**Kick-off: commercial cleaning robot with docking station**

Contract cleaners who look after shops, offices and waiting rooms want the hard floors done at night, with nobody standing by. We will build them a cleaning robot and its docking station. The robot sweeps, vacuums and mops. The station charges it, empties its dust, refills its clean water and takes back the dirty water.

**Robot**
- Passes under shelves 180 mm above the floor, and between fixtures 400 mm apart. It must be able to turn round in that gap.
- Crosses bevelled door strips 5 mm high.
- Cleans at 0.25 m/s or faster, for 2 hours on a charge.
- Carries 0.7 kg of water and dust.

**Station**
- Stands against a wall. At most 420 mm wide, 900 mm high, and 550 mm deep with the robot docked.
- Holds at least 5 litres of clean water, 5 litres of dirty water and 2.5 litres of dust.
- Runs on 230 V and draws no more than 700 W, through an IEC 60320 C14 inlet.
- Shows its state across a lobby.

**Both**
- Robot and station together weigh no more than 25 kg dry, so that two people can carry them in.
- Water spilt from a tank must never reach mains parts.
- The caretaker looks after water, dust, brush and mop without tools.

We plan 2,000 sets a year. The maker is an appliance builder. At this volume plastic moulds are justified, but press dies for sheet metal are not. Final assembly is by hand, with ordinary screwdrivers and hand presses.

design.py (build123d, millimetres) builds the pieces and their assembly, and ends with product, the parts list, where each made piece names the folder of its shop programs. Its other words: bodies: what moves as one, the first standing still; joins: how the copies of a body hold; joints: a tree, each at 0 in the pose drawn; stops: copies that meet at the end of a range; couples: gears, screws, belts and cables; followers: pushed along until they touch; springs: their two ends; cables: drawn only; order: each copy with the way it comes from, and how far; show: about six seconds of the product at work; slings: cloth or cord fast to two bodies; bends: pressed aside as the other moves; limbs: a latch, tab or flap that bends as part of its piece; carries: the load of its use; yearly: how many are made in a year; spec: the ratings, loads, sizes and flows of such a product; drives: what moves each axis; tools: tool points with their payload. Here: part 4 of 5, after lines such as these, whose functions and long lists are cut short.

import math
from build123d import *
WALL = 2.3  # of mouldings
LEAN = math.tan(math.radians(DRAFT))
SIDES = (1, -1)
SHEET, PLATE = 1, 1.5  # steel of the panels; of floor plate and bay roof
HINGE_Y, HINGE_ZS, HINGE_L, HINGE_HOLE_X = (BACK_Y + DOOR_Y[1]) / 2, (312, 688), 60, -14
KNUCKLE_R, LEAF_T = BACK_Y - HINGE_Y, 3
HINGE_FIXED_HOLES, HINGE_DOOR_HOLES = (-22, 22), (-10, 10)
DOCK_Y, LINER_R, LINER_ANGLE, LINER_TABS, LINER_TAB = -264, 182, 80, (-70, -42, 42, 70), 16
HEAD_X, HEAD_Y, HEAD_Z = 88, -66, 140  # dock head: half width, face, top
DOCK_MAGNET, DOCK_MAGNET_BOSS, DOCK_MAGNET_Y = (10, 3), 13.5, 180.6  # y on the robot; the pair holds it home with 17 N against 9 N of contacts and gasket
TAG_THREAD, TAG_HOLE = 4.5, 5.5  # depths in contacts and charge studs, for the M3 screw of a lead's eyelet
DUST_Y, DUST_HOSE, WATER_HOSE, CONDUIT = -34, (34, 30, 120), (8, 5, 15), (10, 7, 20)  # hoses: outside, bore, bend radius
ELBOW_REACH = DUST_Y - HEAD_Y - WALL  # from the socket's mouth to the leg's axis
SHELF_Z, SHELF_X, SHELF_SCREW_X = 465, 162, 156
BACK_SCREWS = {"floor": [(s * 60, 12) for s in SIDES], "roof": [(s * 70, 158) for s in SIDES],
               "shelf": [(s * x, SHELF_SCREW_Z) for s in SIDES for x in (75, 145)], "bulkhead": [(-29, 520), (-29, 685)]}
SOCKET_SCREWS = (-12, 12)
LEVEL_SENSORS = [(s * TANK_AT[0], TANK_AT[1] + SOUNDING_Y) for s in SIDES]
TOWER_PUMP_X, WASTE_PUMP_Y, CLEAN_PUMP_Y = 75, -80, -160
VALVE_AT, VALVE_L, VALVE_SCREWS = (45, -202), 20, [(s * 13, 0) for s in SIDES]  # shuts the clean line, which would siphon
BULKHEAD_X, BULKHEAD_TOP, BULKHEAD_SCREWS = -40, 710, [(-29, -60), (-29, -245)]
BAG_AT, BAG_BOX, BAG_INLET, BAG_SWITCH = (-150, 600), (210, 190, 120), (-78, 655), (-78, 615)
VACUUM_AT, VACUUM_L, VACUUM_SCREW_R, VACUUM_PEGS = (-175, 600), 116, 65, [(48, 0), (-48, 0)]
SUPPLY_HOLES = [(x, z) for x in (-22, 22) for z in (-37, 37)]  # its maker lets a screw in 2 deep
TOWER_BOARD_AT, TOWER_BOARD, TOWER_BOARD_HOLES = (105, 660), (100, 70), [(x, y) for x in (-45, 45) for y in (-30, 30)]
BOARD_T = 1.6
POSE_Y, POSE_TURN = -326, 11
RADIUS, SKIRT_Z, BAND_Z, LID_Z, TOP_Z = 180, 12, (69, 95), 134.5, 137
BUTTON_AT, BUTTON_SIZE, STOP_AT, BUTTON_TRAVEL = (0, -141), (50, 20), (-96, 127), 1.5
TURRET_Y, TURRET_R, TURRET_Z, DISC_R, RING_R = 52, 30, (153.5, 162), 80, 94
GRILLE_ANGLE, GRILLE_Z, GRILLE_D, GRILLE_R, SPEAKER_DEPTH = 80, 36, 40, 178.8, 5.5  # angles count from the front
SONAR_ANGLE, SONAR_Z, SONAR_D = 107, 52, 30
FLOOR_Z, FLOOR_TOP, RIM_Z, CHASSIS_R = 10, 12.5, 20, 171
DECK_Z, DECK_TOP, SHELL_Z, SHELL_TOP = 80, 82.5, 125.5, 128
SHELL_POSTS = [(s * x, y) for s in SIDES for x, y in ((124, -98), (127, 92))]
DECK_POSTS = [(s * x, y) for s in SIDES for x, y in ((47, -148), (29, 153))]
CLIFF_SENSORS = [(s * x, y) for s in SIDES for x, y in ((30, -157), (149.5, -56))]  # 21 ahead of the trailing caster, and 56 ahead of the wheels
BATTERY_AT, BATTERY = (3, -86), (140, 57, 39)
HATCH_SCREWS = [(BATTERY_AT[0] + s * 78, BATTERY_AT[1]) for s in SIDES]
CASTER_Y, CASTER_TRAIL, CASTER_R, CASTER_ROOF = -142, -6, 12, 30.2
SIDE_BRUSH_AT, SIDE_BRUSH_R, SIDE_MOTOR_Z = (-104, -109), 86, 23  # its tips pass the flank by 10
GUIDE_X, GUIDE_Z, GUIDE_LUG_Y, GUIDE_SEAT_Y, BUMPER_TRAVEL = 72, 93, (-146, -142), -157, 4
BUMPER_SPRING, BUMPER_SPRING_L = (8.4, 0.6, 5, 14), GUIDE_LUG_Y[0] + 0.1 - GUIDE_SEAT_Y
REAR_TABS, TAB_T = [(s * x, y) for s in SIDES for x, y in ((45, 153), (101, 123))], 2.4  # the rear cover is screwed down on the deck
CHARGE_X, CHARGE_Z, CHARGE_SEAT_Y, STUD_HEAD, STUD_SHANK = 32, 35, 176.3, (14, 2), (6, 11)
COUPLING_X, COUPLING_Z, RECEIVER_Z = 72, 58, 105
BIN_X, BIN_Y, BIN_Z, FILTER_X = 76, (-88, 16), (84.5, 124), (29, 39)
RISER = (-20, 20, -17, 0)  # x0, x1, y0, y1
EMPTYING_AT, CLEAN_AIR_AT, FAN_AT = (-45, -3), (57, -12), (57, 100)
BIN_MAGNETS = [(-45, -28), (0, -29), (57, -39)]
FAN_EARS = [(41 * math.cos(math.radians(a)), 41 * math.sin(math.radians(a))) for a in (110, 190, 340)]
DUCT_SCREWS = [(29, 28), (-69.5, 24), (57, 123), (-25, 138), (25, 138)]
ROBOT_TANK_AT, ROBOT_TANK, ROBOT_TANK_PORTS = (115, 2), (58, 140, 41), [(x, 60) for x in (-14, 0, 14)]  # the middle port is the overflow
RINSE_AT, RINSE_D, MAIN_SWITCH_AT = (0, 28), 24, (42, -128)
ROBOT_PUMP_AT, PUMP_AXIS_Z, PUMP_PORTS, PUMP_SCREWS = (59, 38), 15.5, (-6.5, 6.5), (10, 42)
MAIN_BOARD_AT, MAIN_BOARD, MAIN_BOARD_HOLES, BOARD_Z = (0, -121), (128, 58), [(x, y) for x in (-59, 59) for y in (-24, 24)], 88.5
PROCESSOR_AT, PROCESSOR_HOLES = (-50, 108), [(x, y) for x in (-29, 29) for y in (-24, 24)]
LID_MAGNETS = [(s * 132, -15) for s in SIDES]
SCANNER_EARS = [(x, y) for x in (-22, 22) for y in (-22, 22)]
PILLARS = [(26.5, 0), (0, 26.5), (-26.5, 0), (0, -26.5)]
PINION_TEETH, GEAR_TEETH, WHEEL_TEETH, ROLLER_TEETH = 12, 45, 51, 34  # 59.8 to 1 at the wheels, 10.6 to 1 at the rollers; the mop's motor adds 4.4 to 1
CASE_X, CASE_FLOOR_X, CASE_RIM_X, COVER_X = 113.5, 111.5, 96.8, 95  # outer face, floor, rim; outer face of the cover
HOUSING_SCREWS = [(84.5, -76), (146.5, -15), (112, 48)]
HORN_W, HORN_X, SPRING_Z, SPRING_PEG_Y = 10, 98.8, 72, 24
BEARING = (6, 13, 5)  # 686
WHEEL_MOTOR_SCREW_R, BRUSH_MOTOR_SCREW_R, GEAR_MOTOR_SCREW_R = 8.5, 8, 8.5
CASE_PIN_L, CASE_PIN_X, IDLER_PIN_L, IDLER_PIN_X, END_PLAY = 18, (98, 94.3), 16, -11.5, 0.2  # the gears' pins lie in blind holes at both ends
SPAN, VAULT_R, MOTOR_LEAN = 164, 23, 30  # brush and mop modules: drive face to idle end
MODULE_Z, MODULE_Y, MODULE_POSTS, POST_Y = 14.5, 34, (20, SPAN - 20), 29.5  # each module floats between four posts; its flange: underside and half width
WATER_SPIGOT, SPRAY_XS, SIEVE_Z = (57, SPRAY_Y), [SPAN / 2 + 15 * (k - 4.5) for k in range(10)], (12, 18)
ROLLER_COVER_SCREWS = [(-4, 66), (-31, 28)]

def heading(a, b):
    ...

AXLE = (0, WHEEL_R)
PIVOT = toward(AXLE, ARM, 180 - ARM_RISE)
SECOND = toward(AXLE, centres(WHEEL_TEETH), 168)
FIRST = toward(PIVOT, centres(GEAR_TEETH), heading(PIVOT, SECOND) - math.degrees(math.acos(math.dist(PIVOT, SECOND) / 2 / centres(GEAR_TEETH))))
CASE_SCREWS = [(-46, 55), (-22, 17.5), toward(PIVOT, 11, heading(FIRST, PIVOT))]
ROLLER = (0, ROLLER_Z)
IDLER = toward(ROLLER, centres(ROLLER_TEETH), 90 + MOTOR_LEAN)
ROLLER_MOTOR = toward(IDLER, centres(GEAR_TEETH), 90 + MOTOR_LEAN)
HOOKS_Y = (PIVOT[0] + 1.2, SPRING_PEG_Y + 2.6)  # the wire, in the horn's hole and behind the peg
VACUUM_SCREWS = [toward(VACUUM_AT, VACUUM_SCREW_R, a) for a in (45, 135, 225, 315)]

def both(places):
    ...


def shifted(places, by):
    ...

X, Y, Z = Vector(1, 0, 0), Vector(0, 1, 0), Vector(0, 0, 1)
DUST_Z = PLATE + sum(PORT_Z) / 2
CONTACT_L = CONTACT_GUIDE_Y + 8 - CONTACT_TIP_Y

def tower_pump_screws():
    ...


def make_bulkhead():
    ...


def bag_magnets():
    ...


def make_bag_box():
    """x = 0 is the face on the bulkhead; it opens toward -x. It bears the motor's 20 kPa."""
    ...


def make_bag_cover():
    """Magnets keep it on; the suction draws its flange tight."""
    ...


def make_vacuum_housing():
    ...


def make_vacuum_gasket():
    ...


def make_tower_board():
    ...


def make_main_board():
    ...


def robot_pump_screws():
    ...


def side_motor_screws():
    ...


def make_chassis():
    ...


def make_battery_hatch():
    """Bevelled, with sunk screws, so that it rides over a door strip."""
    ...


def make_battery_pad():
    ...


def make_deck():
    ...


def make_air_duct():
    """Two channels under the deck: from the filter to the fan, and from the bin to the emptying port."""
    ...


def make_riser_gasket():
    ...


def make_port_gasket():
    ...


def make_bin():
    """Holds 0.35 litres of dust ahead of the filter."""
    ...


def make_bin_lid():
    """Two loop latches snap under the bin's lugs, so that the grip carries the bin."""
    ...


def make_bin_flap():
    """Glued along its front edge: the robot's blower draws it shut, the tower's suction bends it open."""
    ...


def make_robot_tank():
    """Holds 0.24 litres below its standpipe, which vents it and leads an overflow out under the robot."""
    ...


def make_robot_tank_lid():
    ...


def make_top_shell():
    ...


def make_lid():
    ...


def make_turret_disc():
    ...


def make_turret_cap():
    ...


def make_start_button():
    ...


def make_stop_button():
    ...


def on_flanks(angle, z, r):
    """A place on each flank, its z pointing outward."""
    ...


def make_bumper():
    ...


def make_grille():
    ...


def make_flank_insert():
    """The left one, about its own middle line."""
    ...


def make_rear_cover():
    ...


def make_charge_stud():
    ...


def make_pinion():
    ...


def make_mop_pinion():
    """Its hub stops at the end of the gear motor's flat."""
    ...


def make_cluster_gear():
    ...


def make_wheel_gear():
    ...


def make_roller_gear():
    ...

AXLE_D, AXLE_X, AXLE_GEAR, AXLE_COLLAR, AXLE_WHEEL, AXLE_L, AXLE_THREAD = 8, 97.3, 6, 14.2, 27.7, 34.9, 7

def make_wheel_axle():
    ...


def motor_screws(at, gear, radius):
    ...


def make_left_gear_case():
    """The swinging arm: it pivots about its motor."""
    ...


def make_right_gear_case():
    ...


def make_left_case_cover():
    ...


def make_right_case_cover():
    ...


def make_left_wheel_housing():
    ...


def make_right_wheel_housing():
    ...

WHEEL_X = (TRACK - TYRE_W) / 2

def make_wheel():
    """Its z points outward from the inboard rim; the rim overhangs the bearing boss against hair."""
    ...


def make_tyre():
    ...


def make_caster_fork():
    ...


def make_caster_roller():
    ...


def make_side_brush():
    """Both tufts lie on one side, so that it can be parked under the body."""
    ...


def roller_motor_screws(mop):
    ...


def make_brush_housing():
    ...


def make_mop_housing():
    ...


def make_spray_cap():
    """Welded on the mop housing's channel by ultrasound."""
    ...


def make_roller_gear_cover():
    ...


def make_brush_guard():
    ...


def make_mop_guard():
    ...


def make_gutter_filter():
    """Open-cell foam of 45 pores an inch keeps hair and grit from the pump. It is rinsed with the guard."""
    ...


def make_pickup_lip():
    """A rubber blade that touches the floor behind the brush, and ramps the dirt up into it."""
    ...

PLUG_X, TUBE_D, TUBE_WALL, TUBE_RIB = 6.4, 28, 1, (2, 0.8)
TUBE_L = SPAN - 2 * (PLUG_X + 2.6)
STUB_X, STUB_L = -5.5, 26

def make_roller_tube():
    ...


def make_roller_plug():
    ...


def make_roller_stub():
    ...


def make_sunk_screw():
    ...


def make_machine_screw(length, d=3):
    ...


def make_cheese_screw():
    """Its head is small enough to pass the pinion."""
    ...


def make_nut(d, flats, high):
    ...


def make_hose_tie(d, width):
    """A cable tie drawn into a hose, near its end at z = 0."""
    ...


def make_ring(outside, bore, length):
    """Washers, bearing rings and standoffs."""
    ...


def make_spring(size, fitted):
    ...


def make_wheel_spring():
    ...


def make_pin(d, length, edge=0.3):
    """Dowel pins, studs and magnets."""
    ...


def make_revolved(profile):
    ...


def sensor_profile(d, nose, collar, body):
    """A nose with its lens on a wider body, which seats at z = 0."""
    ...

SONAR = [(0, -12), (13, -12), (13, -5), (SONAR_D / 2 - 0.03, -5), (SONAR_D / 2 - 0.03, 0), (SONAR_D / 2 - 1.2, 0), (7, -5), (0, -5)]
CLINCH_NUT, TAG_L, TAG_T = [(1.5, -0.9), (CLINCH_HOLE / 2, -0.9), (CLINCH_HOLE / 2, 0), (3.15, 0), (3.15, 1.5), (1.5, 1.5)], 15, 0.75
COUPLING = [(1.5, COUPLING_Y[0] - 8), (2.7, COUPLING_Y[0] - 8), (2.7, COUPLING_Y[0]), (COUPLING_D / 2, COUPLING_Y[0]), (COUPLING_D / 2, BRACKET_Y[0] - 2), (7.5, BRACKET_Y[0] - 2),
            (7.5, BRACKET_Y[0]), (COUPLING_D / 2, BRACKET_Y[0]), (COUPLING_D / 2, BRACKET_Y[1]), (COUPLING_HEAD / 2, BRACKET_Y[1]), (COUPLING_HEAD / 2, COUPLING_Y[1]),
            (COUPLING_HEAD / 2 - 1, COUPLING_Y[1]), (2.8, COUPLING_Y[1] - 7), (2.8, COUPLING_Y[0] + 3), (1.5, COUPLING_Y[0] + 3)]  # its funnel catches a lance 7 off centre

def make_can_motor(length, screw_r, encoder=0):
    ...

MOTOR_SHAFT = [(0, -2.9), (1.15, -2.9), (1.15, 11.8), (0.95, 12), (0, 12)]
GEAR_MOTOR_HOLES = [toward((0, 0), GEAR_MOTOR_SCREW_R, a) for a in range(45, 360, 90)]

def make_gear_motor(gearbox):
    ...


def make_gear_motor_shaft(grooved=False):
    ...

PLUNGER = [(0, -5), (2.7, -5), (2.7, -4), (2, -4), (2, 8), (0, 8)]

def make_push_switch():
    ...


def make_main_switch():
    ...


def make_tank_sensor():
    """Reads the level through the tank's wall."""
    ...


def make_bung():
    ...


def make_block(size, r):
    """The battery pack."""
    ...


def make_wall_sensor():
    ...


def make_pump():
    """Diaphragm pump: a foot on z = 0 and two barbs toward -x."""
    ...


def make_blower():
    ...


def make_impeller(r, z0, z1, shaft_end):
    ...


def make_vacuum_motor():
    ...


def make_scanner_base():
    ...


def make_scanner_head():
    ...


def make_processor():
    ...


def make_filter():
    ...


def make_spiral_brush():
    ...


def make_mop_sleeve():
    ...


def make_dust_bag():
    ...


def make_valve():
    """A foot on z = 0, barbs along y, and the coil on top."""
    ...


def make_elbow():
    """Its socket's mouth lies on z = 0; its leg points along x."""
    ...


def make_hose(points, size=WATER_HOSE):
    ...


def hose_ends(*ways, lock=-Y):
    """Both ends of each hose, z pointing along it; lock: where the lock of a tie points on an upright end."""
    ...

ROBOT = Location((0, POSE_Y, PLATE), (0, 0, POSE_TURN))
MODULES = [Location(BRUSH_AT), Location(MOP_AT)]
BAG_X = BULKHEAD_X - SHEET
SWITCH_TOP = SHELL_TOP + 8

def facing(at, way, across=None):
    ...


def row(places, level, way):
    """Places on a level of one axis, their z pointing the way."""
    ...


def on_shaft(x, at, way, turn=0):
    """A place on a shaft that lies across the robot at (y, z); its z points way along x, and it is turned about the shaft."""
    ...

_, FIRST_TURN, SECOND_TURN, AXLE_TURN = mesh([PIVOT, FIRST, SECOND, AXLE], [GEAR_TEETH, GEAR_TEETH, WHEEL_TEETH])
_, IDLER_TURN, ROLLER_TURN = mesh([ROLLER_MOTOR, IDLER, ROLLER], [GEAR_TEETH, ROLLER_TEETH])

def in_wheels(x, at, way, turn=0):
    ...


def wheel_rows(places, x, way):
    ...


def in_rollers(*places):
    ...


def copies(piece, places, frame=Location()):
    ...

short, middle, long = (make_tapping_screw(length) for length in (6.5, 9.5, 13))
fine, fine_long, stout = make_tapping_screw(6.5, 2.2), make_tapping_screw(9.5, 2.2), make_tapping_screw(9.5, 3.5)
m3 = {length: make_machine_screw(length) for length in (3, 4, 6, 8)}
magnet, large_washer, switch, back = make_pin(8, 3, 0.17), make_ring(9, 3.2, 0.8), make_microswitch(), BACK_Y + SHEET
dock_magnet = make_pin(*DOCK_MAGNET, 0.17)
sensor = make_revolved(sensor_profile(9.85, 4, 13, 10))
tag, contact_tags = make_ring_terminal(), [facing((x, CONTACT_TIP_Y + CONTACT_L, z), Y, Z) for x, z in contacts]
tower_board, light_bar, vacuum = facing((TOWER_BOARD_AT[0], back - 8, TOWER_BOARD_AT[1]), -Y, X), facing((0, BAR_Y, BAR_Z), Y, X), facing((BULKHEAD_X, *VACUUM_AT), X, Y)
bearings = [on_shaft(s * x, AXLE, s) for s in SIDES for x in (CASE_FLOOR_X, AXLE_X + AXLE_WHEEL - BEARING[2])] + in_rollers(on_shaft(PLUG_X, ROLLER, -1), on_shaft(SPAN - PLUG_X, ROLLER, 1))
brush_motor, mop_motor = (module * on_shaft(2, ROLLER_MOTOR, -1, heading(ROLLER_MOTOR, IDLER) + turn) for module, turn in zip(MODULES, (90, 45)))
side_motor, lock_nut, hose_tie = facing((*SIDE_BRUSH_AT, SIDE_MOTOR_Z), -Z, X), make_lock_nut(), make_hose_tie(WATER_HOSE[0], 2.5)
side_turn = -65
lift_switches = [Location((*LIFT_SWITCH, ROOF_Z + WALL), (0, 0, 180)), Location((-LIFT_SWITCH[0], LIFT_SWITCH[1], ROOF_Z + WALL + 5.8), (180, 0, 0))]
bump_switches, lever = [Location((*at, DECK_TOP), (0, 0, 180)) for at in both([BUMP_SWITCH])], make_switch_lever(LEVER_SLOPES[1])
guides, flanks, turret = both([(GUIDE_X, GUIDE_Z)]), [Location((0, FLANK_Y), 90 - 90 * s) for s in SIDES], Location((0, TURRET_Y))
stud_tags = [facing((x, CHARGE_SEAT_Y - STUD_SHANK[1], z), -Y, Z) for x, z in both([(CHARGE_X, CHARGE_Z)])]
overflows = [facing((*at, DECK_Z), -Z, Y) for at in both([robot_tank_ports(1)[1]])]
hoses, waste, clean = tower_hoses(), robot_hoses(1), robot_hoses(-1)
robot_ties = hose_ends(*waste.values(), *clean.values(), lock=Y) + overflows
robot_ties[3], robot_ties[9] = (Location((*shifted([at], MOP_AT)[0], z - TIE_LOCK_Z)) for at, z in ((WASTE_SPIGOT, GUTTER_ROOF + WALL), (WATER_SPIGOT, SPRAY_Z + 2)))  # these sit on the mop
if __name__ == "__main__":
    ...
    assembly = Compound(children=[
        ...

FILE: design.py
        *copies(make_nut(12, 18, 6), row(LEVEL_SENSORS, SHELF_Z, -Z)),  # Level sensor nut
        *copies(make_pump(), [Location((TOWER_PUMP_X, y, SHELF_Z + SHEET)) for y in (WASTE_PUMP_Y, CLEAN_PUMP_Y)]),  # Tower pump
        Location((*VALVE_AT, SHELF_Z + SHEET)) * make_valve(),  # Water valve-1
        *copies(m3[6], row(tower_pump_screws(), SHELF_Z, -Z)),  # Tower pump screw
        Location() * make_hose(hoses["waste riser"]),  # Waste riser-1
        Location() * make_hose(hoses["waste"]),  # Waste hose-1
        Location() * make_hose(hoses["clean"]),  # Clean hose-1
        Location() * make_hose(hoses["valve"]),  # Valve hose-1
        Location() * make_hose(hoses["clean riser"]),  # Clean riser-1
        Location() * make_hose(hoses["dust"], DUST_HOSE),  # Dust hose-1
        *copies(make_elbow(), [facing((0, HEAD_Y + WALL, DUST_Z), Y, Z), facing((-ELBOW_REACH, *BAG_INLET), X, -Z)]),  # Dust elbow
        *copies(hose_tie, hose_ends(*[hoses[name] for name in ("waste riser", "waste", "clean", "valve", "clean riser")])),  # Tower hose tie
        *copies(make_hose_tie(DUST_HOSE[0], 4.8), hose_ends(hoses["dust"])),  # Dust hose tie
        Location() * make_bulkhead(),  # Bulkhead-1
        *copies(short, row(BULKHEAD_SCREWS, SHELF_Z + 2 * SHEET, Z) + row(BACK_SCREWS["bulkhead"], back, Y)),  # Bulkhead screw
        Location((BAG_X, 0)) * make_bag_box(),  # Bag box-1
        Location((BAG_X, 0)) * make_dust_bag(),  # Dust bag-1
        facing((BAG_X, *BAG_SWITCH), -X) * sensor,  # Bag sensor-1
        Location((BAG_X - BAG_BOX[2], 0)) * make_bag_cover(),  # Bag cover-1
        *copies(magnet, row(bag_magnets(), BAG_X - BAG_BOX[2], X) + row(bag_magnets(), BAG_X - BAG_BOX[2], -X)),  # Bag magnet
        vacuum * make_vacuum_gasket(),  # Vacuum gasket-1
        vacuum * make_vacuum_motor(),  # Vacuum motor-1
        vacuum * make_impeller(46, 8, 30, 60),  # Vacuum rotor-1
        vacuum * make_vacuum_housing(),  # Vacuum housing-1
        *copies(middle, row(VACUUM_SCREWS, BULKHEAD_X + 2.5, X)),  # Vacuum screw
        *copies(make_ring(4.2, 3, 8), row(TOWER_BOARD_HOLES, -8, Z), tower_board),  # Standoff
        tower_board * make_tower_board(),  # Tower board-1
        *copies(m3[6], row(TOWER_BOARD_HOLES, BOARD_T, Z), tower_board),  # Tower board screw

        ROBOT * make_chassis(),  # Chassis-1
        ROBOT * Location((*BATTERY_AT, FLOOR_Z)) * make_block(BATTERY, 3),  # Battery-1
        ROBOT * Location((*BATTERY_AT, FLOOR_Z + BATTERY[2])) * make_battery_pad(),  # Battery pad-1
        ROBOT * make_battery_hatch(),  # Battery hatch-1
        *copies(make_sunk_screw(), row(HATCH_SCREWS, FLOOR_Z - 2.2, -Z), ROBOT),  # Hatch screw
        *copies(make_revolved(sensor_profile(11.8, 6, 16, 8)), row(CLIFF_SENSORS, 16.5, -Z), ROBOT),  # Cliff sensor
        ROBOT * Location((0, CASTER_Y)) * make_caster_fork(),  # Caster fork-1
        ROBOT * on_shaft(0, (CASTER_Y + CASTER_TRAIL, CASTER_R), 1) * make_caster_roller(),  # Caster roller-1
        ROBOT * on_shaft(-11, (CASTER_Y + CASTER_TRAIL, CASTER_R), 1) * make_pin(3, 22),  # Caster pin-1
        ROBOT * Location((0, CASTER_Y, 40.3)) * large_washer,  # Caster washer-1
        ROBOT * Location((0, CASTER_Y, 41.1)) * middle,  # Caster screw-1
        ROBOT * side_motor * make_gear_motor(18.1),  # Side motor-1
        ROBOT * side_motor * Location((0, 0), -side_turn) * make_gear_motor_shaft(grooved=True),  # Side motor shaft-1
        *copies(make_machine_screw(6, 2.5), row(side_motor_screws(), SIDE_MOTOR_Z - 2.5, -Z), ROBOT),  # Side motor screw
        ROBOT * Location(SIDE_BRUSH_AT, side_turn) * make_side_brush(),  # Side brush-1
        ROBOT * make_left_gear_case(),  # Left gear case-1
        ROBOT * make_right_gear_case(),  # Right gear case-1
        ROBOT * make_left_case_cover(),  # Left case cover-1
        ROBOT * make_right_case_cover(),  # Right case cover-1
        *copies(fine, wheel_rows(CASE_SCREWS, COVER_X, -1), ROBOT),  # Case screw
        *copies(make_can_motor(32.6, WHEEL_MOTOR_SCREW_R, 5), in_wheels(CASE_X, PIVOT, -1, heading(PIVOT, FIRST) + 90), ROBOT),  # Wheel motor
        *copies(make_revolved(MOTOR_SHAFT), in_wheels(CASE_X, PIVOT, -1), ROBOT),  # Wheel motor shaft
        *copies(make_cheese_screw(), wheel_rows(motor_screws(PIVOT, FIRST, WHEEL_MOTOR_SCREW_R), CASE_FLOOR_X, -1), ROBOT),  # Wheel motor screw
        *copies(make_pinion(), in_wheels(111, PIVOT, -1) + [MODULES[0] * on_shaft(-5.5, ROLLER_MOTOR, -1)], ROBOT),  # Pinion
        ROBOT * MODULES[1] * on_shaft(-5.5, ROLLER_MOTOR, -1) * make_mop_pinion(),  # Mop pinion-1
        *copies(make_cluster_gear(), in_wheels(110.5, FIRST, -1, FIRST_TURN) + in_wheels(106, SECOND, -1, SECOND_TURN) + in_rollers(on_shaft(-9.5, IDLER, 1, IDLER_TURN)), ROBOT),  # Cluster gear
        *copies(make_pin(3, CASE_PIN_L), [on_shaft(s * x, at, s) for s in SIDES for at, x in zip((FIRST, SECOND), CASE_PIN_X)], ROBOT),  # Case pin
        *copies(make_wheel_gear(), in_wheels(AXLE_X, AXLE, 1, AXLE_TURN), ROBOT),  # Wheel gear
        *copies(make_wheel_axle(), in_wheels(AXLE_X, AXLE, 1, AXLE_TURN), ROBOT),  # Wheel axle
        *copies(make_ring(8.2, BEARING[0], BEARING[2]), bearings, ROBOT),  # Inner ring
        *copies(make_ring(BEARING[1], 8.6, BEARING[2]), bearings, ROBOT),  # Outer ring
        *copies(make_wheel(), in_wheels(WHEEL_X, AXLE, 1, AXLE_TURN), ROBOT),  # Wheel
        *copies(make_tyre(), in_wheels(WHEEL_X, AXLE, 1, 0), ROBOT),  # Tyre
        *copies(m3[8], in_wheels(AXLE_X + AXLE_L + WALL, AXLE, 1), ROBOT),  # Wheel screw
        ROBOT * make_left_wheel_housing(),  # Left wheel housing-1
        ROBOT * make_right_wheel_housing(),  # Right wheel housing-1
        *copies(middle, row(both(HOUSING_SCREWS), FLOOR_Z, -Z), ROBOT),  # Wheel housing screw
        *copies(make_wheel_spring(), [facing((s * HORN_X, HOOKS_Y[0], SPRING_Z), Y, X) for s in SIDES], ROBOT),  # Wheel spring
        *copies(switch, lift_switches, ROBOT),  # Lift switch
        *copies(lever, lift_switches, ROBOT),  # Lift lever
        ROBOT * MODULES[0] * make_brush_housing(),  # Brush housing-1
        ROBOT * MODULES[1] * make_mop_housing(),  # Mop housing-1
        ROBOT * MODULES[1] * make_spray_cap(),  # Spray cap-1
        ROBOT * brush_motor * make_can_motor(37.8, BRUSH_MOTOR_SCREW_R),  # Brush motor-1
        ROBOT * brush_motor * make_revolved(MOTOR_SHAFT),  # Brush motor shaft-1
        ROBOT * mop_motor * make_gear_motor(12),  # Mop motor-1
        ROBOT * MODULES[1] * on_shaft(2, ROLLER_MOTOR, -1) * make_gear_motor_shaft(),  # Mop motor shaft-1
        *copies(make_machine_screw(5, 2.5), [module * at for mop, module in enumerate(MODULES) for at in row(roller_motor_screws(mop), 0, -X)], ROBOT),  # Roller motor screw
        *copies(make_pin(3, IDLER_PIN_L), in_rollers(on_shaft(IDLER_PIN_X, IDLER, 1)), ROBOT),  # Idler pin
        *copies(make_roller_gear_cover(), MODULES, ROBOT),  # Roller gear cover
        *copies(fine_long, in_rollers(*[on_shaft(3 - (z - MODULE_Z) * LEAN, (y, z), 1) for y, z in ROLLER_COVER_SCREWS]), ROBOT),  # Gear cover screw
        *copies(make_roller_tube(), in_rollers(on_shaft((SPAN - TUBE_L) / 2, ROLLER, 1)), ROBOT),  # Roller tube
        ROBOT * MODULES[0] * on_shaft((SPAN - TUBE_L) / 2, ROLLER, 1) * make_spiral_brush(),  # Spiral brush-1
        ROBOT * MODULES[1] * on_shaft((SPAN - TUBE_L) / 2, ROLLER, 1) * make_mop_sleeve(),  # Mop sleeve-1
        *copies(make_roller_plug(), in_rollers(on_shaft(PLUG_X, ROLLER, 1), on_shaft(SPAN - PLUG_X, ROLLER, -1)), ROBOT),  # Roller plug
        *copies(make_roller_stub(), in_rollers(on_shaft(STUB_X, ROLLER, 1, ROLLER_TURN)), ROBOT),  # Roller stub
        *copies(make_pin(6, 20, 0.6), in_rollers(on_shaft(SPAN - PLUG_X + BEARING[2], ROLLER, -1)), ROBOT),  # Roller pin
        *copies(make_roller_gear(), in_rollers(on_shaft(STUB_X, ROLLER, 1, ROLLER_TURN)), ROBOT),  # Roller gear
        ROBOT * MODULES[0] * make_brush_guard(),  # Brush guard-1
        ROBOT * MODULES[1] * make_mop_guard(),  # Mop guard-1
        ROBOT * MODULES[0] * make_pickup_lip(),  # Pickup lip-1
        ROBOT * MODULES[1] * Location((0, 0, SIEVE_Z[0])) * make_gutter_filter(),  # Gutter filter-1
        *copies(make_pump(), [Location((s * ROBOT_PUMP_AT[0], ROBOT_PUMP_AT[1], FLOOR_TOP), (0, 0, 90 + 90 * s)) for s in SIDES], ROBOT),  # Robot pump
        *copies(m3[8], row(robot_pump_screws(), FLOOR_Z, -Z), ROBOT),  # Robot pump screw
        ROBOT * make_deck(),  # Deck-1
        *copies(middle, row(DECK_POSTS, DECK_TOP, Z), ROBOT),  # Deck screw
        ROBOT * make_air_duct(),  # Air duct-1
        *copies(middle, row(DUCT_SCREWS, DECK_TOP, Z), ROBOT),  # Duct screw
        ROBOT * Location((*FAN_AT, DECK_TOP)) * make_blower(),  # Blower-1
        ROBOT * Location((*FAN_AT, DECK_TOP)) * make_impeller(30, 8, 25, 34),  # Blower rotor-1
        *copies(middle, row(shifted(FAN_EARS, FAN_AT), DECK_TOP + 10.5, Z), ROBOT),  # Blower screw
        ROBOT * Location((*MAIN_BOARD_AT, BOARD_Z)) * make_main_board(),  # Main board-1
        *copies(middle, row(shifted(MAIN_BOARD_HOLES, MAIN_BOARD_AT), BOARD_Z + BOARD_T, Z), ROBOT),  # Main board screw
        ROBOT * Location((*PROCESSOR_AT, BOARD_Z)) * make_processor(),  # Processor-1
        *copies(fine, row(shifted(PROCESSOR_HOLES, PROCESSOR_AT), BOARD_Z + BOARD_T, Z), ROBOT),  # Processor screw
        *copies(make_robot_tank(), row(both([ROBOT_TANK_AT]), DECK_TOP, Z), ROBOT),  # Robot tank
        *copies(make_robot_tank_lid(), row(both([ROBOT_TANK_AT]), DECK_TOP + ROBOT_TANK[2], Z), ROBOT),  # Robot tank lid
        *copies(make_bung(), row(both(shifted([RINSE_AT], ROBOT_TANK_AT)), SHELL_TOP, Z), ROBOT),  # Tank bung
        *copies(make_tank_sensor(), [facing((x, y - ROBOT_TANK[1] / 2 + ROBOT_TANK[2] / 2 * LEAN, DECK_TOP + ROBOT_TANK[2] / 2), (0, -1, -LEAN), X) for x, y in both([ROBOT_TANK_AT])], ROBOT),  # Tank sensor
        *copies(make_ring(*WATER_HOSE[:2], DECK_Z - FLOOR_Z), overflows, ROBOT),  # Overflow hose
        ROBOT * make_hose(waste["tank"]),  # Waste tank hose-1
        ROBOT * make_hose(waste["mop"]),  # Gutter hose-1
        ROBOT * make_hose(waste["dock"]),  # Drain hose-1
        ROBOT * make_hose(clean["tank"]),  # Clean tank hose-1
        ROBOT * make_hose(clean["mop"]),  # Mop hose-1
        ROBOT * make_hose(clean["dock"]),  # Filling hose-1
        *copies(hose_tie, robot_ties, ROBOT),  # Robot hose tie
        ROBOT * make_bumper(),  # Bumper-1
        *copies(make_spring(BUMPER_SPRING, BUMPER_SPRING_L), row(guides, GUIDE_SEAT_Y, Y), ROBOT),  # Bumper spring
        *copies(large_washer, row(guides, GUIDE_LUG_Y[1] - 0.08, Y), ROBOT),  # Bumper washer
        *copies(middle, row(guides, GUIDE_LUG_Y[1] + 0.72, Y), ROBOT),  # Bumper screw
        *copies(switch, bump_switches, ROBOT),  # Bump switch
        *copies(lever, bump_switches, ROBOT),  # Bump lever
        *copies(make_grille(), on_flanks(GRILLE_ANGLE, GRILLE_Z, GRILLE_R), ROBOT),  # Grille
        *copies(make_revolved([(0, -5), (6.75, -5), (6.75, -3.2), (11, -3.2), (14, -0.6), (14, 0), (12, 0), (5, -1.8), (0, -1)]), on_flanks(GRILLE_ANGLE, GRILLE_Z, GRILLE_R - SPEAKER_DEPTH), ROBOT),  # Speaker
        *copies(make_flank_insert(), flanks, ROBOT),  # Flank insert
        *copies(make_wall_sensor(), [flank * facing((171.5, 0, 83), X, Y) for flank in flanks], ROBOT),  # Wall sensor
        ROBOT * make_rear_cover(),  # Rear cover-1
        *copies(middle, row(REAR_TABS, DECK_TOP + TAB_T, Z), ROBOT),  # Rear cover screw
        *copies(make_revolved(SONAR), on_flanks(SONAR_ANGLE, SONAR_Z, RADIUS - 1), ROBOT),  # Sonar
        *copies(make_charge_stud(), row(both([(CHARGE_X, CHARGE_Z)]), CHARGE_SEAT_Y, Y), ROBOT),  # Charge stud
        ROBOT * facing((0, DOCK_MAGNET_Y, CHARGE_Z), -Y) * dock_magnet,  # Dock magnet-2
        *copies(tag, stud_tags, ROBOT),  # Stud tag
        *copies(m3[4], [at * Location((0, 0, TAG_T)) for at in stud_tags], ROBOT),  # Stud screw
        *copies(make_revolved(COUPLING), row(both([(COUPLING_X, COUPLING_Z)]), 0, Y), ROBOT),  # Coupling
        ROBOT * facing((0, 171, RECEIVER_Z), Y) * sensor,  # Dock receiver-1
        ROBOT * make_top_shell(),  # Top shell-1
        *copies(long, row(SHELL_POSTS, DECK_TOP + 2.5, Z), ROBOT),  # Shell screw
        ROBOT * Location((*MAIN_SWITCH_AT, SHELL_TOP)) * make_main_switch(),  # Main switch-1
        ROBOT * Location((0, TURRET_Y, SHELL_TOP)) * make_scanner_base(),  # Scanner-1
        ROBOT * Location((0, TURRET_Y, SHELL_TOP)) * make_scanner_head(),  # Scanner head-1
        *copies(middle, row(SCANNER_EARS, SHELL_TOP + 2, Z), ROBOT * turret),  # Scanner screw
        ROBOT * turret * make_turret_cap(),  # Turret cap-1
        *copies(fine_long, row(PILLARS, SHELL_Z, -Z), ROBOT * turret),  # Turret screw
        *copies(make_push_switch(), row([BUTTON_AT, STOP_AT], SHELL_TOP, Z), ROBOT),  # Push switch
        *copies(make_revolved(PLUNGER), row([BUTTON_AT, STOP_AT], SHELL_TOP, Z), ROBOT),  # Plunger
        *copies(make_nut(7, 10, 1.8), row([BUTTON_AT, STOP_AT], SHELL_TOP, Z), ROBOT),  # Switch nut
        ROBOT * Location((*BUTTON_AT, SWITCH_TOP)) * make_start_button(),  # Start button-1
        ROBOT * Location((*STOP_AT, SWITCH_TOP)) * make_stop_button(),  # Stop button-1
        ROBOT * Location((0, sum(RISER[2:]) / 2, DECK_TOP)) * make_riser_gasket(),  # Riser gasket-1
        *copies(make_port_gasket(), [Location((*EMPTYING_AT, DECK_TOP)), Location((*CLEAN_AIR_AT, DECK_TOP), (0, 0, 90))], ROBOT),  # Port gasket
        *copies(magnet, row(BIN_MAGNETS, BIN_Z[0], -Z) + row(BIN_MAGNETS, BIN_Z[0], Z), ROBOT),  # Bin magnet
        ROBOT * make_bin(),  # Bin-1
        ROBOT * Location((*EMPTYING_AT, BIN_Z[0] - 1)) * make_bin_flap(),  # Bin flap-1
        ROBOT * Location((0, 0, BIN_Z[0] + 2)) * make_filter(),  # Air filter-1
        ROBOT * make_bin_lid(),  # Bin lid-1
        ROBOT * make_lid(),  # Lid-1
        *copies(make_pin(6, 2, 0.15), row(LID_MAGNETS, SHELL_TOP + 1.2, Z) + row(LID_MAGNETS, SHELL_TOP + 3.2, Z), ROBOT),  # Lid magnet
        ROBOT * Location((0, TURRET_Y, TOP_Z)) * make_turret_disc(),  # Turret disc-1
    ])


# ======================================================================== product
def some(name, *numbers):
    return [f"{name}-{k}" for k in numbers]


def every(name, count, batch=0):
    """The copies of a piece, or one batch of them: batch 0 is the left side, or the brush."""
    return some(name, *range(batch * count + 1, (batch + 1) * count + 1))


def one(*names):
    return [f"{name}-1" for name in names]


def place(*point):
    """Where a point of the robot lies."""
    return [round(v, 3) for v in (ROBOT * Location(point)).position]


def aim(way):
    """Where a direction of the robot points."""
    return [round(v, 6) for v in way.rotate(Axis.Z, POSE_TURN)]


def made(material, finish, *names):
    return {name: {"folder": name.lower().replace(" ", "_"), "material": material, "finish": finish} for name in names}


def standard(size, *names):
    return {name: {"bought": size} for name in names}


def unit(sold_as, material, finish, grams, *names, **more):
    return {name: {"bought": sold_as, "material": material, "finish": finish, "grams": grams, **more} for name in names}


def tapped(d, pitch, places, depth):
    return [{"male": False, "d": d, "pitch": pitch, "from": [*at, 0], "to": [*at, depth]} for at in places]


def leaf_threads(holes, s):
    return [{"male": False, "d": 3, "pitch": 0.5, "from": [HINGE_HOLE_X, s * KNUCKLE_R, z], "to": [HINGE_HOLE_X, s * (KNUCKLE_R - LEAF_T), z]} for z in holes]


def motor(sold_as, name, grams, screw_r):
    return unit(sold_as, "steel", "zinc steel", grams, name, threads=tapped(2.5, 0.45, [(screw_r, 0), (-screw_r, 0)], -4)) | unit(sold_as, "steel", "steel", 0.5, f"{name} shaft")


def hose(grams, *names):
    return unit("silicone hose 8 x 5", "silicone", "white rubber", grams, *names)


CABINET, BODY, INNER = "#5a5956 paint", "#3d3c3a plastic", "#2a2a2a plastic"
SWITCH = "microswitch 12.8 x 6.5 with sprung hinge lever, 3 A"
PUSH_SWITCH = "momentary push switch with return spring, M7 bush, 1 A"
SIDE_MOTOR = "planetary gear motor 22 mm, 12 V, 19 to 1, 400 rpm, 0.07 N m, shaft with a groove 3.2 x 1.2 at 8 from the face, with PTC protector"
MOP_MOTOR = "planetary gear motor 22 mm, 12 V, 4.4 to 1, 2100 rpm, 0.018 N m, with PTC protector"
HINGE = "cabinet hinge 60 x 40 x 3, die-cast zinc, leaves tapped M3"
TANK_SOCKET = "self-sealing tank socket with funnelled lip seal, for an 11 mm spigot"
BLOWER, VACUUM = "suction blower with brushless motor and driver, 14.4 V 40 W, 18000 rpm", "vacuum motor 230 V 650 W with thermal cut-out"
SCANNER = "360 degree laser scanner, 5 V 2 W, with its motor"
PUMP_THREADS = tapped(3, 0.5, [(x, 0) for x in PUMP_SCREWS], 6.5)

PIECES = (
    made("steel DC01", CABINET, "Floor plate", "Back panel", "Bay roof", "Left plinth side", "Right plinth side", "Service cover", "Left door", "Right door")
    | made("steel DC01", "#262626 paint", "Bay liner") | made("galvanised steel DX51D", "zinc steel", "Shelf", "Bulkhead", "Roof brace")
    | made("aluminium 6063-T6", "#4b4a48 paint", "Column") | made("aluminium 6063-T6", "aluminium", "Roller tube")
    | made("ABS", "#333332 plastic", "Front panel") | made("ABS", "#4b4a48 plastic", "Top cap") | made("PC", "#e4e4e4 plastic", "Light bar", "Eye")
    | made("ABS", "#1c1c1c plastic", "Door pull", "Dock head", "Flank insert", "Grille", "Start button") | made("ABS", "#b3261e plastic", "Stop button")
    | made("ABS V0", INNER, "Bag box", "Bag cover", "Vacuum housing", "Power box")
    | made("PP", "#3a3d40 plastic", "Tower tank", "Tower tank lid", "Tank tray") | made("PP", "#38444f plastic", "Clean tower tank")
    | made("PC-ABS", BODY, "Bumper", "Rear cover") | made("ABS", "#2e2e2e plastic", "Lid") | made("ABS", "chrome", "Turret disc", "Turret cap")
    | made("ABS", INNER, "Chassis", "Deck", "Top shell", "Air duct", "Battery hatch", "Left wheel housing", "Right wheel housing", "Brush housing", "Mop housing",
           "Roller gear cover", "Brush guard", "Mop guard", "Spray cap", "Roller plug")
    | made("ABS", "#8a9499 plastic", "Robot tank", "Robot tank lid") | made("PC", "#6d7275 plastic", "Bin", "Bin lid")
    | made("PA6-GF30", INNER, "Left gear case", "Right gear case", "Left case cover", "Right case cover", "Caster fork", "Wheel")
    | made("acetal (POM)", "white plastic", "Pinion", "Mop pinion", "Cluster gear", "Wheel gear", "Roller gear") | made("PA6", INNER, "Caster roller")
    | made("TPU", INNER, "Side brush") | made("rubber NR", "black rubber", "Tyre") | made("rubber EPDM", "black rubber", "Bin flap", "Nozzle gasket", "Pickup lip")
    | made("foam", "black rubber", "Power gasket", "Vacuum gasket", "Riser gasket", "Port gasket", "Battery pad", "Gutter filter")
    | made("stainless steel 303", "stainless steel", "Wheel axle", "Roller stub") | made("brass C360", "nickel", "Contact", "Charge stud")
    | made("spring steel", "zinc steel", "Wheel spring", "Bumper spring", "Contact spring") | made("FR4", "green", "Main board", "Tower board", "Light board")
    | standard("TAPPING 2.9x6.5", "Floor screw", "Roof screw", "Cap screw", "Catch screw", "Service screw", "Shelf screw", "Bulkhead screw")
    | standard("TAPPING 2.9x9.5", "Head screw", "Dryer screw", "Vacuum screw", "Caster screw", "Wheel housing screw", "Deck screw", "Duct screw",
               "Blower screw", "Bumper screw", "Rear cover screw", "Scanner screw", "Main board screw", "Relay screw", "Power box screw")
    | standard("TAPPING 2.9x13", "Shell screw") | standard("TAPPING 3.5x9.5", "Column screw")
    | standard("TAPPING 2.2x6.5", "Light board screw", "Case screw", "Processor screw") | standard("TAPPING 2.2x9.5", "Gear cover screw", "Turret screw")
    | standard("ISO7045 M3x3", "Supply screw") | standard("ISO7045 M3x4", "Hinge screw", "Door screw", "Plinth screw", "Contact screw", "Stud screw")
    | standard("ISO7045 M3x6", "Socket screw", "Tower pump screw", "Tower board screw") | standard("ISO7045 M3x8", "Wheel screw", "Robot pump screw")
    | standard("ISO7045 M2.5x5", "Roller motor screw") | standard("ISO7045 M2.5x6", "Side motor screw")
    | standard("ISO2338 3x16", "Idler pin") | standard("ISO2338 3x18", "Case pin") | standard("ISO2338 3x22", "Caster pin") | standard("STUD M3x10", "Roof stud") | standard("CLINCH M3", "Plinth nut")
    | standard("STUD M3x8", "Floor stud", "Earth stud") | standard("STANDOFF M3x8", "Standoff") | standard("ISO7089 M3", "Earth washer") | standard("ISO10511 M3", "Earth nut", "Roof nut")
    | standard("ISO4035 M12x1", "Level sensor nut") | standard("DIN6799 4", "Contact clip") | standard("BEARING 686", "Inner ring", "Outer ring")
    | standard("MAGNET 8x3", "Bag magnet", "Bin magnet") | standard("MAGNET 6x2", "Lid magnet") | standard("MAGNET 10x3", "Dock magnet") | standard("LED 5", "Eye lamp")
    | unit("large or penny washer ISO7093 M3, 9 x 0.8, zinc steel", "steel", "zinc steel", 0.35, "Caster washer", "Bumper washer")
    | unit("countersunk tapping screw ISO 7050 2.9 x 9.5", "steel", "zinc steel", 0.4, "Hatch screw", threads=[{"male": True, "d": 2.9, "pitch": -1.1, "from": [0, 0, -1.4], "to": [0, 0, -9.5]}])
    | unit("cheese head screw with cross recess ISO 7048 M2.5 x 5", "steel", "zinc steel", 0.4, "Wheel motor screw", threads=[{"male": True, "d": 2.5, "pitch": 0.45, "from": [0, 0, 0], "to": [0, 0, -5]}])
    | unit("half-length grooved pin ISO 8745 6 x 20", "stainless steel", "stainless steel", 4.4, "Roller pin")
    | unit("insulated crimp eyelet for an M3 stud, 0.5 to 1.5 mm2", "copper, tinned", "tin", 0.5, "Earth tag", "Contact tag", "Stud tag")
    | unit("cable tie 2.5 x 100, nylon, 80 N", "pa66", "white plastic", 0.3, "Tower hose tie", "Robot hose tie", flexible=True)
    | unit("cable tie 4.8 x 200, nylon, 220 N", "pa66", "white plastic", 1.2, "Dust hose tie", flexible=True)

    | unit(HINGE, "zinc alloy", "zinc steel", 30, "Fixed leaf", threads=leaf_threads(HINGE_FIXED_HOLES, 1))
    | unit(HINGE, "zinc alloy", "zinc steel", 25, "Door leaf", threads=leaf_threads(HINGE_DOOR_HOLES, -1))
    | unit("magnetic catch for steel doors, 40 x 24, 1.5 kg", "ABS and ferrite", "black plastic", 14, "Door catch")
    | unit("rubber grommet for a 20 mm hole, 20 x 15, 1.5 mm panel", "rubber", "black rubber", 1.9, "Grommet")
    | unit("rubber bush for a 10 mm hole, 14 x 5, 2.3 mm panel", "rubber EPDM", "black rubber", 0.8, "Lance bush")
    | unit("snap-in gland for a 12 mm hole, IP65, push-fit, for cable or 10 mm conduit", "PA6", "black plastic", 2, "Gland")
    | unit("corrugated conduit 10 x 7, flame-retardant", "PA6", "black plastic", 16, "Conduit", flexible=True)
    | unit("switching power supply in a metal case, 230 V to 24 V 100 W", "aluminium", "aluminium", 260, "Power supply", threads=tapped(3, 0.5, SUPPLY_HOLES, 3))
    | unit("IEC appliance inlet with switch and fuse, C14, 10 A, snap-in, 1 mm", "PA6", "black plastic", 28, "Mains inlet")
    | unit("solid state relay 10 A, 24 to 380 V AC, control 3 to 32 V DC", "plastic, potted", "white plastic", 103, "Relay")
    | unit(VACUUM, "steel", "zinc steel", 950, "Vacuum motor") | unit(VACUUM, "aluminium", "aluminium", 50, "Vacuum rotor")
    | unit("PTC air heater with fan, 24 V 20 W, with thermostat and thermal fuse", "PBT", "black plastic", 70, "Dryer")
    | unit("diaphragm pump 24 V 5 W, 1 L/min", "PP and steel", "grey plastic", 70, "Tower pump", threads=PUMP_THREADS)
    | unit("diaphragm pump 12 V 3 W, 0.6 L/min, with sprung valves that hold 0.1 bar", "PP and steel", "grey plastic", 70, "Robot pump", threads=PUMP_THREADS)
    | unit("push-on suction strainer 18 x 12, 50 mesh, for a hose of 5 bore", "PP", "white plastic", 1, "Strainer")
    | unit("solenoid water valve 24 V 3 W, normally closed, 3 mm bore", "PP and steel", "black plastic", 45, "Water valve", threads=tapped(3, 0.5, VALVE_SCREWS, 6.5))
    | unit(TANK_SOCKET, "acetal", "white plastic", 14, "Tank socket", threads=tapped(3, 0.5, [(0, y) for y in SOCKET_SCREWS], -6.5)) | unit(TANK_SOCKET, "silicone", "white rubber", 0.6, "Socket seal")
    | unit("self-sealing water coupling with funnel and O-ring, for a 5 mm lance", "ABS", "black plastic", 3.5, "Coupling")
    | unit("capacitive level sensor 16 x 34, 5 V, analogue signal of 3.3 V at most, self-adhesive", "ABS", "black plastic", 3, "Tank sensor") | unit("rubber bung for a 24 mm hole", "rubber EPDM", "black rubber", 4, "Tank bung")
    | unit("snap-in rocker switch 21 x 15, 24 V DC 10 A", "PA6", "black plastic", 4, "Main switch")
    | unit("stainless hose nipple 5 x 65", "stainless steel", "stainless steel", 7, "Lance")
    | unit("ultrasonic level sensor M12 x 1, 24 V, NPN open collector", "PBT", "black plastic", 12, "Level sensor", threads=[{"male": True, "d": 12, "pitch": 1, "from": [0, 0, 0], "to": [0, 0, 14]}])
    | unit("infrared module 10 mm, 5 V", "ABS", "black plastic", 2, "Bag sensor") | unit("infrared transceiver 10 mm, 5 V", "ABS", "black plastic", 2, "Beacon", "Dock receiver")
    | unit("infrared distance sensor 12 mm, 5 V, signal of 3.3 V at most", "ABS", "black plastic", 3, "Cliff sensor") | unit("line laser wall sensor, 5 V, signal of 3.3 V at most", "ABS", "#101010 plastic", 6, "Wall sensor")
    | unit("ultrasonic sensor 30 mm, 5 V, signal of 3.3 V at most", "ABS", "#101010 plastic", 9, "Sonar") | unit("loudspeaker 28 mm, 8 ohm, 1 W", "zinc steel", "black", 5.5, "Speaker")
    | unit("dust bag 3 L with card collar", "felt", "white fabric", 35, "Dust bag") | unit("pleated air filter 99 x 38 x 10", "felt", "white fabric", 12, "Air filter")
    | unit("spiral rubber blade brush 44 x 146, for a tube of 28", "rubber", "black rubber", 40, "Spiral brush") | unit("microfibre roller sleeve 44 x 146, for a tube of 28", "felt", "#b9c0c4 fabric", 24, "Mop sleeve")
    | unit("lithium-ion battery pack 14.4 V 10 Ah, with protection board and thermistor", "plastic", "blue plastic", 600, "Battery")
    | unit("single-board computer 65 x 56, 5 V 8 W, with heat sink", "FR4", "green", 45, "Processor")
    | unit(BLOWER, "PBT", "black plastic", 120, "Blower") | unit(BLOWER, "PBT", "grey plastic", 25, "Blower rotor")
    | unit(SCANNER, "ABS", "black plastic", 70, "Scanner") | unit(SCANNER, "ABS", "#101010 plastic", 35, "Scanner head")
    | motor("brushed DC motor 365, 14.4 V, 9000 rpm, knurled shaft, with magnetic encoder", "Wheel motor", 68, WHEEL_MOTOR_SCREW_R)
    | motor("small brushed DC motor 385, 14.4 V, 13000 rpm, knurled shaft, with PTC protector", "Brush motor", 75, BRUSH_MOTOR_SCREW_R)
    | unit(MOP_MOTOR, "steel", "zinc steel", 67, "Mop motor", threads=tapped(2.5, 0.45, GEAR_MOTOR_HOLES, -4)) | unit(MOP_MOTOR, "steel C45", "steel", 2, "Mop motor shaft")
    | unit(SIDE_MOTOR, "steel", "zinc steel", 75, "Side motor", threads=tapped(2.5, 0.45, GEAR_MOTOR_HOLES, -4))
    | unit(SIDE_MOTOR, "steel C45", "steel", 2, "Side motor shaft")
    | unit(PUSH_SWITCH, "PA6", "black plastic", 0.2, "Plunger")
    | unit(PUSH_SWITCH, "PA6", "black plastic", 2, "Push switch", threads=[{"male": True, "d": 7, "pitch": 0.75, "from": [0, 0, -2], "to": [0, 0, 3]}])
    | unit("thin nut M7 x 0.75 for switches", "brass", "nickel", 0.7, "Switch nut", threads=tapped(7, 0.75, [(0, 0)], 1.8))
    | unit(SWITCH, "PBT", "black plastic", 0.5, "Lift switch", "Bump switch") | unit(SWITCH, "stainless steel 301", "stainless steel", 0.1, "Lift lever", "Bump lever")
    | hose(4, "Waste tank hose", "Clean tank hose", "Waste hose", "Valve hose") | hose(5, "Clean hose") | hose(2.5, "Overflow hose") | hose(6, "Gutter hose", "Mop hose", "Drain hose", "Filling hose")
    | hose(9, "Pickup hose") | hose(19, "Waste riser") | hose(30, "Clean riser")
    | unit("suction hose 34 x 30 with a steel wire helix, for 0.5 bar of vacuum and bends of 70 radius", "rubber", "black rubber", 190, "Dust hose")
    | unit("rigid 90 degree elbow, 31 mm socket to 30 mm hose", "ABS", "grey plastic", 14, "Dust elbow"))
PIECES["Wheel axle"]["threads"] = [{"male": False, "d": 3, "pitch": 0.5, "from": [0, 0, AXLE_L], "to": [0, 0, AXLE_L - AXLE_THREAD]}]
PIECES["Contact"]["threads"] = [{"male": False, "d": 3, "pitch": 0.5, "from": [0, 0, CONTACT_L], "to": [0, 0, CONTACT_L - TAG_THREAD]}]
PIECES["Charge stud"]["threads"] = [{"male": False, "d": 3, "pitch": 0.5, "from": [0, 0, -STUD_SHANK[1]], "to": [0, 0, TAG_THREAD - STUD_SHANK[1]]}]

HANDS, ROLLERS = (("left", "Left", 1), ("right", "Right", -1)), (("brush", "Brush"), ("mop", "Mop"))
MOP_TIES = some("Robot hose tie", 4, 10)
BODIES = {
    "tower": one("Floor plate"),
    "robot": one("Chassis", "Battery", "Battery pad", "Battery hatch", "Side motor", "Left wheel housing", "Right wheel housing", "Main switch",
                 "Deck", "Air duct", "Blower", "Main board", "Processor", "Waste tank hose", "Gutter hose", "Drain hose", "Clean tank hose", "Mop hose",
                 "Filling hose", "Rear cover", "Dock receiver", "Top shell", "Scanner", "Turret cap", "Riser gasket", "Bin", "Bin flap", "Air filter", "Bin lid",
                 "Lid", "Turret disc") + some("Dock magnet", 2)
    + [copy for count, names in {
        2: ("Hatch screw", "Side motor screw", "Wheel spring", "Lift switch", "Tank sensor", "Tank bung", "Overflow hose", "Robot pump", "Robot tank", "Robot tank lid", "Bumper spring",
            "Bump switch", "Flank insert", "Wall sensor", "Sonar", "Charge stud", "Stud tag", "Stud screw", "Coupling", "Push switch", "Switch nut", "Port gasket"),
        3: ("Blower screw",),
        4: ("Cliff sensor", "Robot pump screw", "Deck screw", "Main board screw", "Processor screw", "Rear cover screw",
            "Shell screw", "Scanner screw", "Turret screw", "Lid magnet"),
        5: ("Duct screw",), 6: ("Wheel housing screw", "Bin magnet")}.items() for name in names for copy in every(name, count)] + [tie for tie in every("Robot hose tie", 14) if tie not in MOP_TIES],
    "bumper": one("Bumper") + every("Bumper washer", 2) + every("Bumper screw", 2) + every("Grille", 2) + every("Speaker", 2),
    "caster": one("Caster fork", "Caster pin", "Caster washer", "Caster screw"), "caster roller": one("Caster roller"),
    "side brush": one("Side brush", "Side motor shaft"), "scanner": one("Scanner head"), "fan": one("Blower rotor"), "vacuum": one("Vacuum rotor")}
TIES = {name: every(tie, 2, k) for tie, names in {
    "Tower hose tie": ("Waste riser", "Waste hose", "Clean hose", "Valve hose", "Clean riser"), "Dust hose tie": ("Dust hose",),
    "Robot hose tie": ("Waste tank hose", "Gutter hose", "Drain hose", "Clean tank hose", "Mop hose", "Filling hose")}.items() for k, name in enumerate(names)}
TOWER_TANKS = one("Tower tank", "Clean tower tank")
MAGNETS = [("Bag magnet", 2, ("Bag box", "Bag cover")), ("Lid magnet", 2, ("Top shell", "Lid")), ("Bin magnet", 3, ("Deck", "Bin"))]
JOINS = [
    # Studs, nuts and standoffs clinch themselves into the sheet; their heads' teeth and grooves are left out
    *[[fastener, sheet, "press"] for sheet, fasteners in {
        "Floor plate-1": every("Floor stud", 2) + every("Plinth nut", 2), "Bay roof-1": every("Roof stud", 7) + every("Plinth nut", 2, 1),
        "Back panel-1": every("Standoff", 4) + every("Earth stud", 3) + every("Plinth nut", 4, 1), "Left door-1": some("Earth stud", 4), "Right door-1": some("Earth stud", 5)}.items()
      for fastener in fasteners],
    *[[tie, f"{name}-1", "clamp"] for name, ties in TIES.items() for tie in ties], *[[f"Robot hose tie-{n + 12}", f"Overflow hose-{n}", "clamp"] for n in (1, 2)],
    *[[lens, "Front panel-1", "glue"] for lens in every("Eye", 2) + one("Light bar")], *[[*pair, "glue"] for pair in zip(every("Dock magnet", 2), one("Dock head", "Rear cover"))],
    *[[magnet, piece, "glue"] for name, count, pieces in MAGNETS for k, piece in enumerate(one(*pieces)) for magnet in every(name, count, k)],
    *[[*pair, "magnet"] for name, count, _ in MAGNETS for pair in zip(every(name, count), every(name, count, 1))],
    *[[gasket, "Deck-1", "glue"] for gasket in one("Riser gasket") + every("Port gasket", 2)],  # all foam comes with a sticky back
    *[[sensor, "Chassis-1", "glue"] for sensor in every("Cliff sensor", 4)], *[[plug, tube, "glue"] for k, tube in enumerate(every("Roller tube", 2)) for plug in every("Roller plug", 2, k)],
    *[[*one(a, b), "glue"] for a, b in (("Nozzle gasket", "Dock head"), ("Beacon", "Dock head"), ("Bag sensor", "Bag box"), ("Dock receiver", "Rear cover"),
                                        ("Power gasket", "Back panel"), ("Dust elbow", "Dock head"), ("Bin flap", "Bin"), ("Vacuum gasket", "Bulkhead"), ("Battery pad", "Chassis"), ("Turret disc", "Lid"), ("Pickup lip", "Brush guard"))],
    *[[*pair, "tie"] for pair in zip(MOP_TIES, one("Mop housing", "Spray cap"))], ["Spray cap-1", "Mop housing-1", "weld"], ["Dust elbow-2", "Bag box-1", "glue"],
    *[[part, f"{wall}-1", "snap"] for wall, parts in {
        "Back panel": one("Mains inlet"), "Bay roof": some("Grommet", 1, 2), "Shelf": some("Grommet", 3, 4), "Bulkhead": some("Grommet", 5), "Dock head": every("Lance bush", 2),
        "Power box": every("Gland", 2), "Vacuum housing": some("Gland", 3), "Top shell": one("Main switch"), "Bin": one("Bin lid"),
        "Brush housing": one("Brush guard"), "Mop housing": one("Mop guard"), "Side motor shaft": one("Side brush")}.items() for part in parts],
    *[["Conduit-1", gland, "press"] for gland in some("Gland", 1, 3)], *[[tank, "Tank tray-1", "rests"] for tank in TOWER_TANKS], *[[*pair, "rests"] for pair in zip(every("Tower tank lid", 2), TOWER_TANKS)],
    # The bag's collar grips with a rubber lip, and the bought spigots have barbs; both are drawn plain
    *[[*pair, "press"] for pair in (
        one("Caster pin", "Caster fork"), one("Dust bag", "Bag box"),
        one("Dust hose", "Dust elbow"), ("Dust hose-1", "Dust elbow-2"), one("Pickup hose", "Clean tower tank"), one("Waste riser", "Lance"), one("Waste riser", "Tower pump"),
        one("Waste hose", "Tower pump"), one("Waste hose", "Tank socket"), ("Clean hose-1", "Tank socket-2"), one("Strainer", "Pickup hose"),
        one("Clean hose", "Water valve"), one("Valve hose", "Water valve"), ("Valve hose-1", "Tower pump-2"),
        ("Clean riser-1", "Tower pump-2"), ("Clean riser-1", "Lance-2"), one("Gutter hose", "Mop housing"), one("Mop hose", "Spray cap"),
        one("Gutter filter", "Mop guard"), one("Spiral brush", "Roller tube"), ("Mop sleeve-1", "Roller tube-2"))]]


def hinge(name, on, at, axis, **more):
    return {"name": name, "type": "hinge", "on": on, "moves": name, "at": at, "axis": axis, **more}


def geared(follows, drive, count, between):
    return {"follows": follows, "drive": drive, "ratio": -count / PINION_TEETH, "between": between}


ACROSS, UP = aim(X), [0, 0, 1]
JOINTS = [
    {"name": "travel", "type": "turn-slide", "loose": True, "on": "tower", "moves": "robot", "at": place(0, 0, 0), "axis": [0, -1, 0], "about": UP,
     "range": {"slide": [POSE_Y - DOCK_Y, 600], "turn": [-180, 180]}},
    {"name": "bumper", "type": "slide", "on": "robot", "moves": "bumper", "at": place(0, GUIDE_LUG_Y[0], GUIDE_Z), "axis": aim(Y), "range": [0, BUMPER_TRAVEL]},
    hinge("caster", "robot", place(0, CASTER_Y, CASTER_ROOF), UP), hinge("caster roller", "caster", place(0, CASTER_Y + CASTER_TRAIL, CASTER_R), ACROSS),
    hinge("side brush", "robot", place(*SIDE_BRUSH_AT, SIDE_MOTOR_Z), UP), hinge("scanner", "robot", place(0, TURRET_Y, TOP_Z), UP),
    hinge("fan", "robot", place(*FAN_AT, DECK_TOP + 30), UP), hinge("vacuum", "tower", [BULKHEAD_X + 45, *VACUUM_AT], [1, 0, 0])]
STOPS = [{"joint": "bumper", "at": 0, "between": one("Bumper washer", "Deck")}, {"joint": "bumper", "at": BUMPER_TRAVEL, "between": one("Bumper", "Chassis")}]
COUPLES, SPRINGS, FOLLOWERS = [], [], []
DRIVES = [{"joint": "side brush", "by": one("Side motor", "Side motor shaft"), "rated": 0.07, "peak": 0.15, "speed": 1200},
          {"joint": "scanner", "by": one("Scanner", "Scanner head"), "rated": 0.003, "peak": 0.008, "speed": 2160},
          {"joint": "fan", "by": one("Blower", "Blower rotor"), "rated": 0.017, "peak": 0.03, "speed": 108000},
          {"joint": "vacuum", "by": one("Vacuum motor", "Vacuum rotor"), "rated": 0.14, "peak": 0.4, "speed": 168000}]
